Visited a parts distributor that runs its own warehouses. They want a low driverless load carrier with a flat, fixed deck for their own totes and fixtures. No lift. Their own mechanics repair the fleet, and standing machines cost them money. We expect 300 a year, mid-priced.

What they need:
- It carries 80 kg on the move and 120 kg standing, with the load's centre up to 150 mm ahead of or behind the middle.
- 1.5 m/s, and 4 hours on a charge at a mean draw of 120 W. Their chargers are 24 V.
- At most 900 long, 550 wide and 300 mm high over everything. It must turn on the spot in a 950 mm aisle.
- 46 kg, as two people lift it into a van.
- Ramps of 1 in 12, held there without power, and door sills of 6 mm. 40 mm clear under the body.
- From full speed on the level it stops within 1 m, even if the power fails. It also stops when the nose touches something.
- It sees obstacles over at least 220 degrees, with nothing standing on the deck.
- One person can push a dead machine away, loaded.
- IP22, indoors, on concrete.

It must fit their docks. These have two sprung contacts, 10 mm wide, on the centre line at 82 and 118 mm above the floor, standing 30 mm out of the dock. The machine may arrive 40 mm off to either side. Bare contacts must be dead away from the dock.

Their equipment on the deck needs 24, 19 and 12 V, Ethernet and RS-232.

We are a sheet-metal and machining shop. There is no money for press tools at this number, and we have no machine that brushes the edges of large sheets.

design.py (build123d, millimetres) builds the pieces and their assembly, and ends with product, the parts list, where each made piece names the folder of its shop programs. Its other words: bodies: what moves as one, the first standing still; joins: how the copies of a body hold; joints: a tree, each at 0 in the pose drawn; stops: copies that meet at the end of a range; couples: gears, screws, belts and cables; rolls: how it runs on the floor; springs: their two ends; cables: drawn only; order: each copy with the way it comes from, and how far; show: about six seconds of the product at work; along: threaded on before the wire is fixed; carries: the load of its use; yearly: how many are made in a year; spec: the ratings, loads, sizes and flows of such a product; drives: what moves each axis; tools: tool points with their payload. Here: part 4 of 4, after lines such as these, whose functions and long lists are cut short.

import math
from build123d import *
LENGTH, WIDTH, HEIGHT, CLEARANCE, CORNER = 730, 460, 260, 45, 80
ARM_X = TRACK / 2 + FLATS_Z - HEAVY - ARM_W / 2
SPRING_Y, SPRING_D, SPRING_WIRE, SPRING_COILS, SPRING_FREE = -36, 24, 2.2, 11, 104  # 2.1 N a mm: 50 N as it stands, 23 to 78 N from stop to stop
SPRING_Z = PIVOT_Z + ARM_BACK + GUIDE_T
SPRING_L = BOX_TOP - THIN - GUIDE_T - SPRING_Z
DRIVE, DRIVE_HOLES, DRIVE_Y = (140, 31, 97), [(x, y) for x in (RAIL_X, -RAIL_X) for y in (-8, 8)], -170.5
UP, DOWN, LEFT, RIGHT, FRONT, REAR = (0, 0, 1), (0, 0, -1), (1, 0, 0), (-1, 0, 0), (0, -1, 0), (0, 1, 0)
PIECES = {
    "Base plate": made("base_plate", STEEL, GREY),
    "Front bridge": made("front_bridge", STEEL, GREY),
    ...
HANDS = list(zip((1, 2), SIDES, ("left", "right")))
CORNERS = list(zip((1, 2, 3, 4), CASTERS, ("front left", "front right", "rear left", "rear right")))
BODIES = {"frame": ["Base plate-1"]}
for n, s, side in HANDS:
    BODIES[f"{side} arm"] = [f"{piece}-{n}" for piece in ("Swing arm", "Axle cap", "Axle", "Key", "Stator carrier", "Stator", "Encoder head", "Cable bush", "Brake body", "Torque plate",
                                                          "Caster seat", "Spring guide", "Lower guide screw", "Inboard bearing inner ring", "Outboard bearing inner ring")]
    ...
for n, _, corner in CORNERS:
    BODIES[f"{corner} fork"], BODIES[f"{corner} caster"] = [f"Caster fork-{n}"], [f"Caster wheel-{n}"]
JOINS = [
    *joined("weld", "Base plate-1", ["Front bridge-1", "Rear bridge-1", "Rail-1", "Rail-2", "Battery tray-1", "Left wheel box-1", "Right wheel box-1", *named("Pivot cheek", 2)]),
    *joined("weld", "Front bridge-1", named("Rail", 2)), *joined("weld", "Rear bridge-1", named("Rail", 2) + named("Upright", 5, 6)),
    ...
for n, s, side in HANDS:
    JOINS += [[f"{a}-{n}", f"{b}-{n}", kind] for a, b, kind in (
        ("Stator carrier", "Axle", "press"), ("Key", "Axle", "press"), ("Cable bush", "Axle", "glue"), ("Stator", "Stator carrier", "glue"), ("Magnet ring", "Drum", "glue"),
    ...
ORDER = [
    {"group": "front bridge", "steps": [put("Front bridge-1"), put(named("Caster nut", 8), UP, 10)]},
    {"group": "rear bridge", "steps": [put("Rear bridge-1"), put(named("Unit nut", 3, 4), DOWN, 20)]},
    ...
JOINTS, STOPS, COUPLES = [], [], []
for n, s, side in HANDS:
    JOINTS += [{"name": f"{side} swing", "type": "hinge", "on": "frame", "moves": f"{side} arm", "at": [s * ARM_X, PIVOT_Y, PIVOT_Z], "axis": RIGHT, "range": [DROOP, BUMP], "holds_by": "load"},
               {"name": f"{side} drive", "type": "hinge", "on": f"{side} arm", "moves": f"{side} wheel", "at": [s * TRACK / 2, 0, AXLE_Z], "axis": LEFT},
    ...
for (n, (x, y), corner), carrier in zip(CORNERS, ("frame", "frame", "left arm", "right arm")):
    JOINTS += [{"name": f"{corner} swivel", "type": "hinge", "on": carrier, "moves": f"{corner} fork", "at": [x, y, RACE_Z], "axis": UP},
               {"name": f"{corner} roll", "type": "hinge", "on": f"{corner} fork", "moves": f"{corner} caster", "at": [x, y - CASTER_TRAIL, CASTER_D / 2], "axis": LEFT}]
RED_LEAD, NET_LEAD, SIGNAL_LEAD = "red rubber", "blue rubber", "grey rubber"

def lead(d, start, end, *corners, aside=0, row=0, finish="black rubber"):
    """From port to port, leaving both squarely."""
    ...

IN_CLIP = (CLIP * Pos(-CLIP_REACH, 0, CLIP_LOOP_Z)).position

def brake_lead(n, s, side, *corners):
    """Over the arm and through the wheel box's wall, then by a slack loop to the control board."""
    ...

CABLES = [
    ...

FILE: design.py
    lead(5, "power control", "control supply", (-183, 216, 196), (-183, 183, 196), (106, 183, 196)),
    lead(4, "control left light", "left light", (186, 143, 240), (186, 0, 240), (186, 0, 212), finish=SIGNAL_LEAD),
    lead(4, "control right light", "right light", (106, 203, 196), (106, 176, 196), (-186, 176, 196), (-186, 176, 240), (-186, 0, 240), (-186, 0, 212), finish=SIGNAL_LEAD),
    lead(3, "control drive", "drive bus", (106, 149, 186), (136, 149, 186), (136, 94, 186), (136, 94, 206), (115, 94, 206), (115, DRIVE_Y, 206),
         (0, DRIVE_Y, 206), finish=SIGNAL_LEAD),
    lead(3, "control scanner", "scanner supply", (186, 131, 212), (121, 131, 212), (121, -186, 212), (6, -186, 212), (6, -186, 234), finish=SIGNAL_LEAD),
    lead(3, "control bumper", "bumper", (186, 199, 209), (144, 199, 209), (144, 104, 209), (121, 104, 209), (121, -150, 209), IN_CLIP + (0, 0, 44),
         IN_CLIP - (0, 0, 81), (190, -290, 84), (140, -353, 84), (140, -353, 50)),
    brake_lead(*HANDS[0], (78, 66, 116), (78, 66, 198), (120, 66, 198), (120, 122, 198), (120, 140, 190), (120, 170, 190), (186, 170, 190)),
    brake_lead(*HANDS[1], (-78, 68, 116), (-78, 68, 194), (-98, 68, 194), (-98, 108, 194), (144, 108, 194), (144, 158, 194), (186, 158, 194)),
    lead(3, "control computer", "computer bus", (106, 133, 176), (106, 112, 176), (42, 112, 176), (42, 112, 155), finish=SIGNAL_LEAD),
    lead(3, "control battery", "battery data", (106, 165, 188), (50, 165, 188), (50, 165, 224), (50, 50, 224), finish=SIGNAL_LEAD),
    lead(3, "control contactor", "contactor coil", (186, 185, 202), (-214, 185, 202), (-214, -136, 202), (-214, -136, 92), finish=SIGNAL_LEAD),
    lead(3, "power outlets", "outlet 24", (-177, 200, 186), (-62, 200, 186), (-62, 292, 194), (-62, 292, 154), aside=7),
    lead(3, "power outlets", "outlet 19", (-184, 200, 190), (-37, 200, 190), (-37, 240, 190), (-37, 240, 154)),
    lead(3, "power outlets", "outlet 12", (-191, 200, 174), (-191, 276, 174), (-12, 276, 174), (-12, 276, 154), aside=-7),
    lead(3, "control receiver", "receiver bus", (106, 217, 168), (106, 298, 168), (48, 298, 168), finish=SIGNAL_LEAD),
    lead(3, "control serial", "serial port", (106, 232, 164), (106, 302, 164), (50, 302, 164), (50, 302, 110), finish=SIGNAL_LEAD),
    lead(3, "control stop", "stop", (186, 211, 175), (120, 211, 175), finish=SIGNAL_LEAD),
    lead(3, "control stop", "nose stop", (186, 207, 215.5), (150, 207, 215.5), (150, 100, 215.5), (118, 100, 215.5), (118, -140, 215.5), (170, -140, 215.5),
         (170, -140, 120), (170, -230, 120), aside=-4, finish=SIGNAL_LEAD),
    lead(2, "control buttons", "right release", (186, 223, 180), (186, 277, 180), (-140, 277, 180), (-140, 321, 160), aside=-7.5),
    lead(2, "control buttons", "left release", (186, 226, 175), (186, 290, 175), (140, 290, 160), (140, 321, 160), aside=-4),
    lead(2, "control buttons", "power button", (186, 230, 170), (186, 302, 170), (-14, 302, 170), (-14, 332, 170), (-14, 332, 222)),
    lead(2, "control buttons", "gauge", (186, 234, 166), (186, 323, 166), (186, 323, 190), (34, 323, 190), (34, 323, 214), aside=4),
    lead(2, "control buttons", "reset button", (186, 238, 160), (186, 332, 160), (74, 332, 160), (74, 332, 222), aside=7.5),
    lead(2, "computer antenna", "wifi antenna", (-12, 274, 169), (-70, 274, 169), (-70, 290, 169), (-70, 290, 223), (-70, 333, 223)),
    lead(2, "receiver antenna", "radio antenna", (26, 298, 223), (72, 298, 223), (72, 333, 223)),
]

SWIVELS = [f"{corner} swivel" for _, _, corner in CORNERS]

SHOW = [
    {"light": True, "seconds": 0.4},
    {"move": {"roll": -350}, "seconds": 1.2},
    {"move": {"roll": -250, **dict.fromkeys(SWIVELS, 180)}, "seconds": 0.8},
    {"move": {"roll": 350}, "seconds": 1.6},
    {"move": {"roll": 250, **dict.fromkeys(SWIVELS, 360)}, "seconds": 0.8},
    {"move": {"roll": 0}, "seconds": 1},
]

product = {
    "name": "Low-profile warehouse AGV chassis, 80 kg",
    "yearly": 300,
    "pieces": PIECES,
    "bodies": BODIES,
    "joins": JOINS,
    "joints": JOINTS,
    "stops": STOPS,
    "couples": COUPLES,
    "springs": [{"copy": f"Arm spring-{n}", "from": ["frame", [s * ARM_X, SPRING_Y, SPRING_Z + SPRING_L]], "to": [f"{side} arm", [s * ARM_X, SPRING_Y, SPRING_Z]]} for n, s, side in HANDS],
    "drives": [{"joint": f"{side} drive", "by": [f"Stator-{n}", f"Magnet ring-{n}"], "rated": 8.5, "peak": 18, "speed": 1014, "brake": True} for n, _, side in HANDS],
    "tools": [{"on": "Deck-1", "at": [0, 0, HEIGHT], "payload_kg": 80}],
    "rolls": {"along": FRONT, "wheels": [[f"{side} drive", f"Tyre-{n}"] for n, _, side in HANDS] + [[f"{corner} roll", f"Caster wheel-{n}"] for n, _, corner in CORNERS]},
    "carries": [{"on": ["Deck-1"], "newtons": 1180}],
    "cables": CABLES,
    "order": ORDER,
    "show": SHOW,
    "spec": {"grams": 46000, "volts": 24, "watts": 120, "run_hours": 4, "ip": 22},  # watts: the mean draw over a shift
}
